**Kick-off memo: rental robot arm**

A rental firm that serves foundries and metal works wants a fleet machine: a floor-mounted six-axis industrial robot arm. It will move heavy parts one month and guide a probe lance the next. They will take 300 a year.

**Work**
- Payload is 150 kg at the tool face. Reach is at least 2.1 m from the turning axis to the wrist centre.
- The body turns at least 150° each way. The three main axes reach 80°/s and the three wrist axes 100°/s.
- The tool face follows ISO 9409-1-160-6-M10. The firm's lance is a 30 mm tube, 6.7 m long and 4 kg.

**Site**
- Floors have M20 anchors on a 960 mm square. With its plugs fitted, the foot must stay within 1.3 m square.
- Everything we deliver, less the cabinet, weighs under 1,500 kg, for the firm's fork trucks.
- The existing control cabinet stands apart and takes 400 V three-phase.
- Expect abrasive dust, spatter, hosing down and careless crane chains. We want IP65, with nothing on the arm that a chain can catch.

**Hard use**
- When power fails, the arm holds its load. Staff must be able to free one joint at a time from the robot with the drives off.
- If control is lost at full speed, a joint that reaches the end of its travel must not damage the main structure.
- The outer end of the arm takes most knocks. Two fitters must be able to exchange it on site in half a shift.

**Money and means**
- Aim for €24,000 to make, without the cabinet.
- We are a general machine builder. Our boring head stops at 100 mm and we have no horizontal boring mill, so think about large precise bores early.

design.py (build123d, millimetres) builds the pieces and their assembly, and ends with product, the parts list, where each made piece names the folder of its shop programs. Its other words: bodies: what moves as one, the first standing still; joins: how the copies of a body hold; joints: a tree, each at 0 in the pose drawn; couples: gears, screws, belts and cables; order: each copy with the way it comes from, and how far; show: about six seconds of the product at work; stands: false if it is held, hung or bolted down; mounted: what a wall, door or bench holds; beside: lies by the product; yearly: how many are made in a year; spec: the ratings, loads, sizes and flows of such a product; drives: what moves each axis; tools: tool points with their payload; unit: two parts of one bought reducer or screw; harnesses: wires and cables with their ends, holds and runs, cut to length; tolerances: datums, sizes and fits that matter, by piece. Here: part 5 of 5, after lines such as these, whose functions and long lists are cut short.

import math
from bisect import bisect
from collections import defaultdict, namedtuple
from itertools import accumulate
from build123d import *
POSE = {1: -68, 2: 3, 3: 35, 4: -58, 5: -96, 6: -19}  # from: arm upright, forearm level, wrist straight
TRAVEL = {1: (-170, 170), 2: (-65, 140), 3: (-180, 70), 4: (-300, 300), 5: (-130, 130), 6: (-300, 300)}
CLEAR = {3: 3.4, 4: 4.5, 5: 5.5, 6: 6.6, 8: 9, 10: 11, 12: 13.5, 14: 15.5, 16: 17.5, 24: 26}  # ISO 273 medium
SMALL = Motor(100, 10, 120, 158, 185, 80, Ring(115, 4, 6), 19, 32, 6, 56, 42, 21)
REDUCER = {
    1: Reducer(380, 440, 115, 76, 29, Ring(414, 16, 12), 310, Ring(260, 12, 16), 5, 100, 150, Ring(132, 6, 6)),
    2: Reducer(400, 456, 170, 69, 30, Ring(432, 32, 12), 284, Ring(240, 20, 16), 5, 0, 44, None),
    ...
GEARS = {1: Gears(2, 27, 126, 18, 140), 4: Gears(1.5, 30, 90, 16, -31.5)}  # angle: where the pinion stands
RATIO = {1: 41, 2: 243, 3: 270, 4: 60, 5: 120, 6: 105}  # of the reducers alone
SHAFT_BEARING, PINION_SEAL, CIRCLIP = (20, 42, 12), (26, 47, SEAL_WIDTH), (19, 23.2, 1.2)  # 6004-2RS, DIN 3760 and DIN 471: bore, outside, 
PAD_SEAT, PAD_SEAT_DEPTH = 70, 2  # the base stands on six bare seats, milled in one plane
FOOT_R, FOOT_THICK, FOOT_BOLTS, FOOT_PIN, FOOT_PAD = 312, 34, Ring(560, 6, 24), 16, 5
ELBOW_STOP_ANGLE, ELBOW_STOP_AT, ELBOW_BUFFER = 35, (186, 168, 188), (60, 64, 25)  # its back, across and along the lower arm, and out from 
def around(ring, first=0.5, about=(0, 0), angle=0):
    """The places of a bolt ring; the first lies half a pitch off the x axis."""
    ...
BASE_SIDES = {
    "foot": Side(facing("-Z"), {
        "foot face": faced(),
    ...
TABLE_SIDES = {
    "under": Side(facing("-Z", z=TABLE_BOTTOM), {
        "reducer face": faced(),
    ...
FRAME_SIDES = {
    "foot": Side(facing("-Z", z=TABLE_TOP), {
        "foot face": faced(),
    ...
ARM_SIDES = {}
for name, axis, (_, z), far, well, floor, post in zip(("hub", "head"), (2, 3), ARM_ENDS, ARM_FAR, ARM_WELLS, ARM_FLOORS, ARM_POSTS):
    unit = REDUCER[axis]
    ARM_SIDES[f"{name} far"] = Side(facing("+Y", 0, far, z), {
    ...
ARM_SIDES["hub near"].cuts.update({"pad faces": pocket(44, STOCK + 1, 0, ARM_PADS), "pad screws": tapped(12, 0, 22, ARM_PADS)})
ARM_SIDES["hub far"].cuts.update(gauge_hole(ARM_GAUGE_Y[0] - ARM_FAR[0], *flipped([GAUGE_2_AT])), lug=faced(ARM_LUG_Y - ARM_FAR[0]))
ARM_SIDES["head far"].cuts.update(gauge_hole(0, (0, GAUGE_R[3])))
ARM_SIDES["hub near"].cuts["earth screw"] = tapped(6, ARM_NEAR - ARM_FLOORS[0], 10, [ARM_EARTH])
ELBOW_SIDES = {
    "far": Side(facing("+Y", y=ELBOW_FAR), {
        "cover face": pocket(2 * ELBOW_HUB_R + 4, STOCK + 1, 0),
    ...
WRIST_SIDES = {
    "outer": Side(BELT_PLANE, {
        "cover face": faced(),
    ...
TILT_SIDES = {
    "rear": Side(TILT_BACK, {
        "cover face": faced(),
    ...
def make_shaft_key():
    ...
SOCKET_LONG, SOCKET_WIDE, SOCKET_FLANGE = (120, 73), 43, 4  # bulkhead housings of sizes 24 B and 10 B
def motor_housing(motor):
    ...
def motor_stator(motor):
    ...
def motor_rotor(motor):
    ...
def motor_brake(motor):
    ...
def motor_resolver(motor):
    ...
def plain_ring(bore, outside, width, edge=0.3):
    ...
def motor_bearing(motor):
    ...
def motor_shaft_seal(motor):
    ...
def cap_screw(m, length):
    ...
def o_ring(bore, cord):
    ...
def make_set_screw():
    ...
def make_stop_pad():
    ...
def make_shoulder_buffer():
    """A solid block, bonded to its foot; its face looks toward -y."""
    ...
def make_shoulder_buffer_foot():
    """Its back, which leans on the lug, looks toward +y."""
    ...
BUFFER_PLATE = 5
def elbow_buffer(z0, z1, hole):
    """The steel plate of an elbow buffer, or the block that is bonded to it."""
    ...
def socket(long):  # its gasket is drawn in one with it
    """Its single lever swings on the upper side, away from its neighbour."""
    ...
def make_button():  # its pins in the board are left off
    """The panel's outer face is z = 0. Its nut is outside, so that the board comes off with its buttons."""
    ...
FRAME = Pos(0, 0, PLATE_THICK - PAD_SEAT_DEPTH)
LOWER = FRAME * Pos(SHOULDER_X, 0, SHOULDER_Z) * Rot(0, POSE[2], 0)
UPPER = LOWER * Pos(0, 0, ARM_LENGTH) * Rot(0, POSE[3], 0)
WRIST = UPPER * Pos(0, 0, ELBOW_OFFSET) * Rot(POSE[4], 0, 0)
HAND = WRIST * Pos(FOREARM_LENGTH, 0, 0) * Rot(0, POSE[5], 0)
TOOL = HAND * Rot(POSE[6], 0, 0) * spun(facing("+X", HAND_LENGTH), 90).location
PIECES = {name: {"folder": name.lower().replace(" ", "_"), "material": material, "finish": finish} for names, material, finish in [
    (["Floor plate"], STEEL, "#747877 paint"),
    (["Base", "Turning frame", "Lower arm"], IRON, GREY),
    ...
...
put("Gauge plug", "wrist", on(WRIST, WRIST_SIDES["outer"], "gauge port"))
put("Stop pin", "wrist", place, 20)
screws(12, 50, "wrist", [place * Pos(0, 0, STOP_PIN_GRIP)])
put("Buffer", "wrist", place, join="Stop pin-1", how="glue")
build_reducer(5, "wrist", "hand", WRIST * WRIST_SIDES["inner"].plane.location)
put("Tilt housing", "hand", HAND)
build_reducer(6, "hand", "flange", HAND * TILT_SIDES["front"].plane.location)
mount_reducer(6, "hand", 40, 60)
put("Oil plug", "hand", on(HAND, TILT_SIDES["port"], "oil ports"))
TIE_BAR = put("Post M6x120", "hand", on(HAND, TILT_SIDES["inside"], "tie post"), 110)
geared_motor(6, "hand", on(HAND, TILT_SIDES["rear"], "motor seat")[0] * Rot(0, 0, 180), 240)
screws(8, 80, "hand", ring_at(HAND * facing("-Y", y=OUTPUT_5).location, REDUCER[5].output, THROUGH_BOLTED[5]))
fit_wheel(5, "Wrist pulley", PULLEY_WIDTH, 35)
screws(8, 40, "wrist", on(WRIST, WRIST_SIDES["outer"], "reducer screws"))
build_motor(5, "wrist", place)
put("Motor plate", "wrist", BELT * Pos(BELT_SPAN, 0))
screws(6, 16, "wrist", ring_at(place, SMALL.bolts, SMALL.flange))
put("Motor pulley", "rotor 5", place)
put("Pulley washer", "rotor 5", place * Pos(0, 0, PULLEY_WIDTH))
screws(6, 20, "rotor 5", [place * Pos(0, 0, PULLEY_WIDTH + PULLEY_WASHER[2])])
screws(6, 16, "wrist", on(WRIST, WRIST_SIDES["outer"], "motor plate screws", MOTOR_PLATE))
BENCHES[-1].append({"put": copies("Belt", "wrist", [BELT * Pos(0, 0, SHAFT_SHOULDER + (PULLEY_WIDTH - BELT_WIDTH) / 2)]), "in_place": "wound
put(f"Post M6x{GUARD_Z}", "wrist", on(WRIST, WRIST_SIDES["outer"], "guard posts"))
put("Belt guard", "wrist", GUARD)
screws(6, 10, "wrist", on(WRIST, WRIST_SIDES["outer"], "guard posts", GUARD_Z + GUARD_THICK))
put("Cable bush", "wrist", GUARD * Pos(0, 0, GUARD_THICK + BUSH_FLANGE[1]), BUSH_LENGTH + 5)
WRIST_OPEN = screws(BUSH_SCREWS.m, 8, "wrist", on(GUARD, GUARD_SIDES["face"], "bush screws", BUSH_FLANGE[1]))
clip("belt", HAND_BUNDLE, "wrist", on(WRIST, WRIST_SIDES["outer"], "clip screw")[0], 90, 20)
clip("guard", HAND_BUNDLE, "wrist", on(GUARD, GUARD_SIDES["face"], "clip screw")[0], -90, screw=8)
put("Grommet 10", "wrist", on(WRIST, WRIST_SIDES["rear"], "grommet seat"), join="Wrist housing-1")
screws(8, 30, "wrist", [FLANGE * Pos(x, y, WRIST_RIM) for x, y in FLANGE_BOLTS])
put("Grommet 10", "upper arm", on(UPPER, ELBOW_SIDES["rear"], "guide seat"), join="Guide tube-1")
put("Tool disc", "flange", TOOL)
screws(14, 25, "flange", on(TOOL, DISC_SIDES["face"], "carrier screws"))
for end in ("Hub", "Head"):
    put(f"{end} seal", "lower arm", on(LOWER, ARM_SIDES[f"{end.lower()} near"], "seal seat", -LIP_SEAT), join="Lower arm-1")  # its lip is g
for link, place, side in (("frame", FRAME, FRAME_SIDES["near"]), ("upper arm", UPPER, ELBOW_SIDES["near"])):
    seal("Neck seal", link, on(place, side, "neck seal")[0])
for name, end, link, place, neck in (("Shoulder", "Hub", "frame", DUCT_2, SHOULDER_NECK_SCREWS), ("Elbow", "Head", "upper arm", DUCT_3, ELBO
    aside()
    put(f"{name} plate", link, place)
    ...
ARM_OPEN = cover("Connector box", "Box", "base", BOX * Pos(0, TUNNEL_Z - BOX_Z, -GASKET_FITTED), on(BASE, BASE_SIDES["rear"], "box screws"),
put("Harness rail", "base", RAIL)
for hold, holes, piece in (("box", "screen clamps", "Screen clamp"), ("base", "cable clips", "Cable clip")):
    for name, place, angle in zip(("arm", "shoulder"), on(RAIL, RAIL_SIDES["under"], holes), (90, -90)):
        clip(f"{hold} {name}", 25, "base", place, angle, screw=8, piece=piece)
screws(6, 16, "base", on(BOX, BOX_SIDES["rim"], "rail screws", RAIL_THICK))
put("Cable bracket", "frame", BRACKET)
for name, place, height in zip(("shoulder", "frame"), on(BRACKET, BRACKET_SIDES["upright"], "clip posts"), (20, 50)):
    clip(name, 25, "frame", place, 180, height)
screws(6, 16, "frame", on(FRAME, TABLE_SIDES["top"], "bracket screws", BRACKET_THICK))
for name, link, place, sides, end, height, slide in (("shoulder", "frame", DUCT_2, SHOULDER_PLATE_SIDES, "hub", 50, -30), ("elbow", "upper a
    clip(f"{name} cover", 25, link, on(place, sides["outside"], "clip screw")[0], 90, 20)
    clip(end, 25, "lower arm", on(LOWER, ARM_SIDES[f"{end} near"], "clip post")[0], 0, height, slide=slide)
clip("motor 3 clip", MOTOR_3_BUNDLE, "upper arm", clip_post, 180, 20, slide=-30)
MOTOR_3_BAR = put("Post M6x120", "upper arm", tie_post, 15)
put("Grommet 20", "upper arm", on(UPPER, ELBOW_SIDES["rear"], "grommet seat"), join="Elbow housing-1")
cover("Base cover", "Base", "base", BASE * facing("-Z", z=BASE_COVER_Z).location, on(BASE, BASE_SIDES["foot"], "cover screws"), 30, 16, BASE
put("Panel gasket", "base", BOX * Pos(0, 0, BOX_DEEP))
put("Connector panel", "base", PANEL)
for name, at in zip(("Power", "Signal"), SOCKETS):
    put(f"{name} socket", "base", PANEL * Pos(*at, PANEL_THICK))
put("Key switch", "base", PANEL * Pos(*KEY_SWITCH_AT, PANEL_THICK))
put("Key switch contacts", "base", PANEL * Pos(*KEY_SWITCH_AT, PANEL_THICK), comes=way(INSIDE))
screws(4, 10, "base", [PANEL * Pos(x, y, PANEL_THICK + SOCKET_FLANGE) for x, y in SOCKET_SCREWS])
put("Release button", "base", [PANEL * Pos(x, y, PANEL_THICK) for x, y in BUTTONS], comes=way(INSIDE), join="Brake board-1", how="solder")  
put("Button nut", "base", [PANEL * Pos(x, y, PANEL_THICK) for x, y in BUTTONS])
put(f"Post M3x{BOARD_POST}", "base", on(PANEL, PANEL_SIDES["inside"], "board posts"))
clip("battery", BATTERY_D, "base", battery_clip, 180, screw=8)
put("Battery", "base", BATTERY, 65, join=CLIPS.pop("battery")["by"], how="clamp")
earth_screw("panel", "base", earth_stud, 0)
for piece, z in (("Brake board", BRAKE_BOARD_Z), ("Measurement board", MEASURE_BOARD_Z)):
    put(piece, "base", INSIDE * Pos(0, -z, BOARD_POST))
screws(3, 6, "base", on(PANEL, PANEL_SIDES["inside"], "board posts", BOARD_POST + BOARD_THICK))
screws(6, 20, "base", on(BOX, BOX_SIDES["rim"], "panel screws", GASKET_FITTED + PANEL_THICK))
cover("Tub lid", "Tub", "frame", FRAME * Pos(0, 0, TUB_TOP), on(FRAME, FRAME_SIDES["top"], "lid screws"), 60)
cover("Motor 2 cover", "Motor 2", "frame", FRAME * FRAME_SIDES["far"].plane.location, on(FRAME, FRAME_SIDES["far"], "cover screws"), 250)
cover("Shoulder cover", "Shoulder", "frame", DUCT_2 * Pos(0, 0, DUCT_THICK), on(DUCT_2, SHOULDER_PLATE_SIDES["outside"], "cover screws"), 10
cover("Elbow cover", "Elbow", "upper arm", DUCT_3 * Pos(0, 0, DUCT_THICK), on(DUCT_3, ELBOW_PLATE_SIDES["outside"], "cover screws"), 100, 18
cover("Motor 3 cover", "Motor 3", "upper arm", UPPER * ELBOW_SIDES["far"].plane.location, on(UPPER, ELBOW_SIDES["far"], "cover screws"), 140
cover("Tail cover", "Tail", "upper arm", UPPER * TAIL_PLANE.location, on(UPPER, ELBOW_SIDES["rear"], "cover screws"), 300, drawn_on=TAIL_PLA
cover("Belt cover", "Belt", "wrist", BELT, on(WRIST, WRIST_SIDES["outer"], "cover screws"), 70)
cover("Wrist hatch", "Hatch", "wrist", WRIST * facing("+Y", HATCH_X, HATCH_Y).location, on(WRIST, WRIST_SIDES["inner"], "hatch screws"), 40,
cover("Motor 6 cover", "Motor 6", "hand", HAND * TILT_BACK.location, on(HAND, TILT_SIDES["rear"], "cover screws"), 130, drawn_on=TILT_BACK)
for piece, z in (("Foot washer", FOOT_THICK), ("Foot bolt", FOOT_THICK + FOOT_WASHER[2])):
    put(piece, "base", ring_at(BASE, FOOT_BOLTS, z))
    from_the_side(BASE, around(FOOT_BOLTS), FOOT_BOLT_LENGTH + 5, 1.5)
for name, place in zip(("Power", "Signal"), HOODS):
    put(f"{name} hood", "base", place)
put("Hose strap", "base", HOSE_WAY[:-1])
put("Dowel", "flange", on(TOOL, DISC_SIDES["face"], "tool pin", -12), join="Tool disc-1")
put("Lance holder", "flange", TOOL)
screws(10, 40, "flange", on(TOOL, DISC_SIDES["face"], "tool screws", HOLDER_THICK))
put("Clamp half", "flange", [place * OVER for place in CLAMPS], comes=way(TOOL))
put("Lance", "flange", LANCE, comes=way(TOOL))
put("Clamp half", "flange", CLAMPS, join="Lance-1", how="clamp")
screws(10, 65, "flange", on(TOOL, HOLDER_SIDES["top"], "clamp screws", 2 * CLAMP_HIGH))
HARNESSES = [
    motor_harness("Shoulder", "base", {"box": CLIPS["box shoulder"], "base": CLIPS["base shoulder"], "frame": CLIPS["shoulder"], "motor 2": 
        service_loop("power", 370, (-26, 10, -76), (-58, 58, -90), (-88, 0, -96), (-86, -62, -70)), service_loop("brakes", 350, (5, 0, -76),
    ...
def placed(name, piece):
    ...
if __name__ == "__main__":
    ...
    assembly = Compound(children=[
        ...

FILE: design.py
        *placed("Release button", make_button()),  # Release button
        *placed("Set screw, thread lock", make_set_screw()),  # Set screw, thread lock
        *placed("Shaft bearing", plain_ring(*SHAFT_BEARING)),  # Shaft bearing
        *placed("Shaft key", make_shaft_key()),  # Shaft key
        *placed("Small motor bearing", motor_bearing(SMALL)),  # Small motor bearing
        *placed("Small motor brake", motor_brake(SMALL)),  # Small motor brake
        *placed("Small motor housing", motor_housing(SMALL)),  # Small motor housing
        *placed("Small motor resolver", motor_resolver(SMALL)),  # Small motor resolver
        *placed("Small motor rotor", motor_rotor(SMALL)),  # Small motor rotor
        *placed("Small motor seal", o_ring(*O_RINGS["Small motor seal"])),  # Small motor seal
        *placed("Small motor shaft seal", motor_shaft_seal(SMALL)),  # Small motor shaft seal
        *placed("Small motor stator", motor_stator(SMALL)),  # Small motor stator
        *placed("Power socket", socket(SOCKET_LONG[0])),  # Power socket
        *placed("Signal socket", socket(SOCKET_LONG[1])),  # Signal socket
        *placed("Stop pad", make_stop_pad()),  # Stop pad
        *placed("Shoulder buffer", make_shoulder_buffer()),  # Shoulder buffer
        *placed("Shoulder buffer foot", make_shoulder_buffer_foot()),  # Shoulder buffer foot
        *placed("Elbow buffer", elbow_buffer(BUFFER_PLATE, ELBOW_BUFFER[2], 11)),  # Elbow buffer
        *placed("Elbow buffer plate", elbow_buffer(0, BUFFER_PLATE, CLEAR[6])),  # Elbow buffer plate

        *placed("Screw M3x6, thread lock", cap_screw(3, 6)),  # Screw M3x6, thread lock
        *placed("Screw M4x8, thread lock", cap_screw(4, 8)),  # Screw M4x8, thread lock
        *placed("Screw M4x10, thread lock", cap_screw(4, 10)),  # Screw M4x10, thread lock
        *placed("Screw M4x35, thread lock", cap_screw(4, 35)),  # Screw M4x35, thread lock
        *placed("Screw M6x8", cap_screw(6, 8)),  # Screw M6x8
        *placed("Screw M6x8, thread lock", cap_screw(6, 8)),  # Screw M6x8, thread lock
        *placed("Screw M6x10, thread lock", cap_screw(6, 10)),  # Screw M6x10, thread lock
        *placed("Screw M6x16, thread lock", cap_screw(6, 16)),  # Screw M6x16, thread lock
        *placed("Screw M6x18, thread lock", cap_screw(6, 18)),  # Screw M6x18, thread lock
        *placed("Screw M6x20, thread lock", cap_screw(6, 20)),  # Screw M6x20, thread lock
        *placed("Screw M6x100, thread lock", cap_screw(6, 100)),  # Screw M6x100, thread lock
        *placed("Screw M8x20, thread lock", cap_screw(8, 20)),  # Screw M8x20, thread lock
        *placed("Screw M8x25, thread lock", cap_screw(8, 25)),  # Screw M8x25, thread lock
        *placed("Screw M8x30, thread lock", cap_screw(8, 30)),  # Screw M8x30, thread lock
        *placed("Screw M8x40, thread lock", cap_screw(8, 40)),  # Screw M8x40, thread lock
        *placed("Screw M8x50, thread lock", cap_screw(8, 50)),  # Screw M8x50, thread lock
        *placed("Screw M8x60, thread lock", cap_screw(8, 60)),  # Screw M8x60, thread lock
        *placed("Screw M8x80, thread lock", cap_screw(8, 80)),  # Screw M8x80, thread lock
        *placed("Screw M10x30, thread lock", cap_screw(10, 30)),  # Screw M10x30, thread lock
        *placed("Screw M10x40, thread lock", cap_screw(10, 40)),  # Screw M10x40, thread lock
        *placed("Screw M10x65, thread lock", cap_screw(10, 65)),  # Screw M10x65, thread lock
        *placed("Screw M12x20, thread lock", cap_screw(12, 20)),  # Screw M12x20, thread lock
        *placed("Screw M12x30, thread lock", cap_screw(12, 30)),  # Screw M12x30, thread lock
        *placed("Screw M12x50, thread lock", cap_screw(12, 50)),  # Screw M12x50, thread lock
        *placed("Screw M12x140, thread lock", cap_screw(12, 140)),  # Screw M12x140, thread lock
        *placed("Screw M14x25, thread lock", cap_screw(14, 25)),  # Screw M14x25, thread lock
        *placed("Screw M16x50, thread lock", cap_screw(16, 50)),  # Screw M16x50, thread lock
        *placed("Screw M16x60, thread lock", cap_screw(16, 60)),  # Screw M16x60, thread lock
    ])

LINKS = ["base", "frame", "lower arm", "upper arm", "wrist", "hand", "flange"]
AXES = {1: (FRAME, (0, 0, 1)), 2: (LOWER, (0, 1, 0)), 3: (UPPER, (0, 1, 0)), 4: (WRIST, (1, 0, 0)), 5: (HAND, (0, 1, 0)), 6: (HAND, (1, 0, 0))}
MOTOR_LINK = {1: "frame", 2: "frame", 3: "upper arm", 4: "upper arm", 5: "wrist", 6: "hand"}
RATINGS = {1: (3000, 8000, 100), 2: (11000, 15000, 90), 3: (4000, 10000, 90), 4: (900, 2000, 150), 5: (900, 2000, 120), 6: (450, 1000, 190)}  # N m rated and peak; top speed in degrees a second, which is reached with less torque


def tolerances(sides):
    """The datums are the face and seat of the first reducer. Seats and pin holes are held to H7; a motor's seat on that axis lies within 0.03, as cycloidal reducers ask."""
    fits = [(plane.location, name, cut) for plane, cuts in sides.values() for name, cut in cuts.items()
            if name.endswith(("reducer seat", "carrier seat", "motor seat", "bearing seat", "flange seat")) or cut.kind == "ream"]
    place, name, datum = next(fit for wanted in ("reducer seat", "carrier seat") for fit in fits if fit[1] == wanted)
    face = (datum.d / 2 + 16, 0, datum.top) if name == "reducer seat" else (datum.d / 2 - 4, 0, datum.floor)
    return {"general": "ISO 2768-mK", "datums": [point(place, *face), point(place, datum.d / 2, 0, (datum.top + datum.floor) / 2)],
            "features": [{"at": point(at, x, y, (cut.top + cut.floor) / 2), "d": cut.d, "size": "H7", "position": 0.03 if cut.kind == "mouth" else 0.1, "ra": 1.6} for at, _, cut in fits for x, y in cut.spots]}


def in_one_plane(spots, z, place):
    """These places lie within so much of the plane of the first."""
    datum, *others = (point(Location(), x, y, z) for x, y in spots)
    return {"general": "ISO 2768-mK", "datums": [datum], "features": [{"at": at, "place": place} for at in others]}


FLAT_FACES = {"Floor plate": in_one_plane(around(FOOT_BOLTS, about=(FOOT_BOLTS.m, 0)), -PAD_SEAT_DEPTH, 0.1)}

product = {
    "name": "Six-axis industrial robot arm with lance holder",
    "yearly": 300,
    "pieces": PIECES,
    "bodies": dict(BODIES),
    "joins": JOINS,
    # The ranges are the bare robot's: with the lance on, the cabinet must also keep it off the arm and the floor.
    "joints": [  # the cabinet ends each range; the buffers of axes 1, 2, 3 and 5 stand about a degree further on; axes 4 and 6 go round more than once, and have none
        *({"name": f"axis {k}", "type": "hinge", "on": LINKS[k - 1], "moves": LINKS[k], "at": point(REDUCER_AT[k]), "axis": way(place, *direction), "range": [v - POSE[k] for v in TRAVEL[k]]}
          for k, (place, direction) in AXES.items()),
        *({"name": f"input {k}", "type": "hinge", "on": MOTOR_LINK[k], "moves": f"input {k}", "at": point(REDUCER_AT[k]), "axis": way(REDUCER_AT[k])} for k in (1, 4, 5)),
        *({"name": f"rotor {k}", "type": "hinge", "on": MOTOR_LINK[k], "moves": f"rotor {k}", "at": point(MOTOR_AT[k]), "axis": way(REDUCER_AT[k])} for k in AXES)],
    "couples": [
        *({"follows": f"input {k}" if REDUCER[k].pipe else f"rotor {k}", "drive": f"axis {k}", "ratio": -RATIO[k] if k == 2 else RATIO[k],
           "between": [f"Reducer {k} input-1", f"Reducer {k} carrier-1"], "unit": True} for k in AXES),
        *({"follows": f"rotor {k}", "drive": f"input {k}", "ratio": -g.wheel / g.pinion, "between": [f"Pinion {k}-1", f"Centre gear {k}-1"]} for k, g in GEARS.items()),
        {"follows": "rotor 5", "drive": "input 5", "between": ["Motor pulley-1", "Wrist pulley-1"], "belt": "Belt-1"}],
    "drives": [{"joint": f"axis {k}", "by": [MOTOR_PARTS[k]["stator"], MOTOR_PARTS[k]["rotor"]], "rated": rated, "peak": peak, "speed": speed, "brake": True}
               for k, (rated, peak, speed) in RATINGS.items()],
    "tools": [{"on": "Tool disc-1", "at": point(TOOL), "payload_kg": 150}],
    "harnesses": HARNESSES,
    "order": ORDER,
    "show": [
        {"move": {"axis 2": -22, "axis 3": 16}, "seconds": 1},
        {"move": {"axis 4": 8, "axis 5": 12, "axis 6": -10}, "seconds": 1},
        {"move": {"axis 2": 28, "axis 3": -30, "axis 4": -20, "axis 5": 26, "axis 6": 10}, "seconds": 1.2},
        {"move": {"axis 1": 172}, "seconds": 2.8},
        {"move": {f"axis {k}": 0 for k in AXES}, "seconds": 2.8}],
    "stands": False,
    "mounted": ["Floor plate-1"],  # by four M20 anchors, which belong to the building and are left off
    "beside": [f"Hose strap-{k}" for k in (1, 2, 3)],  # they are wound round the two hoses on the floor
    "tolerances": {name: tolerances(sides) for name, sides in (("Base", BASE_SIDES), ("Turntable", TABLE_SIDES), ("Turning frame", FRAME_SIDES), ("Lower arm", ARM_SIDES),
                                                               ("Elbow housing", ELBOW_SIDES), ("Wrist housing", WRIST_SIDES), ("Tilt housing", TILT_SIDES))} | FLAT_FACES,
    "spec": {"grams": 1185000,
             "volts": 400, "watts": 8000,  # what the cabinet draws, an estimate
             "loads": [{"in": f"{name}-1", "bar": 0.5} for name in ("Turntable", "Turning frame", "Elbow housing", "Tilt housing")]},  # warm oil in the shut gear rooms; the oil itself is left off
}
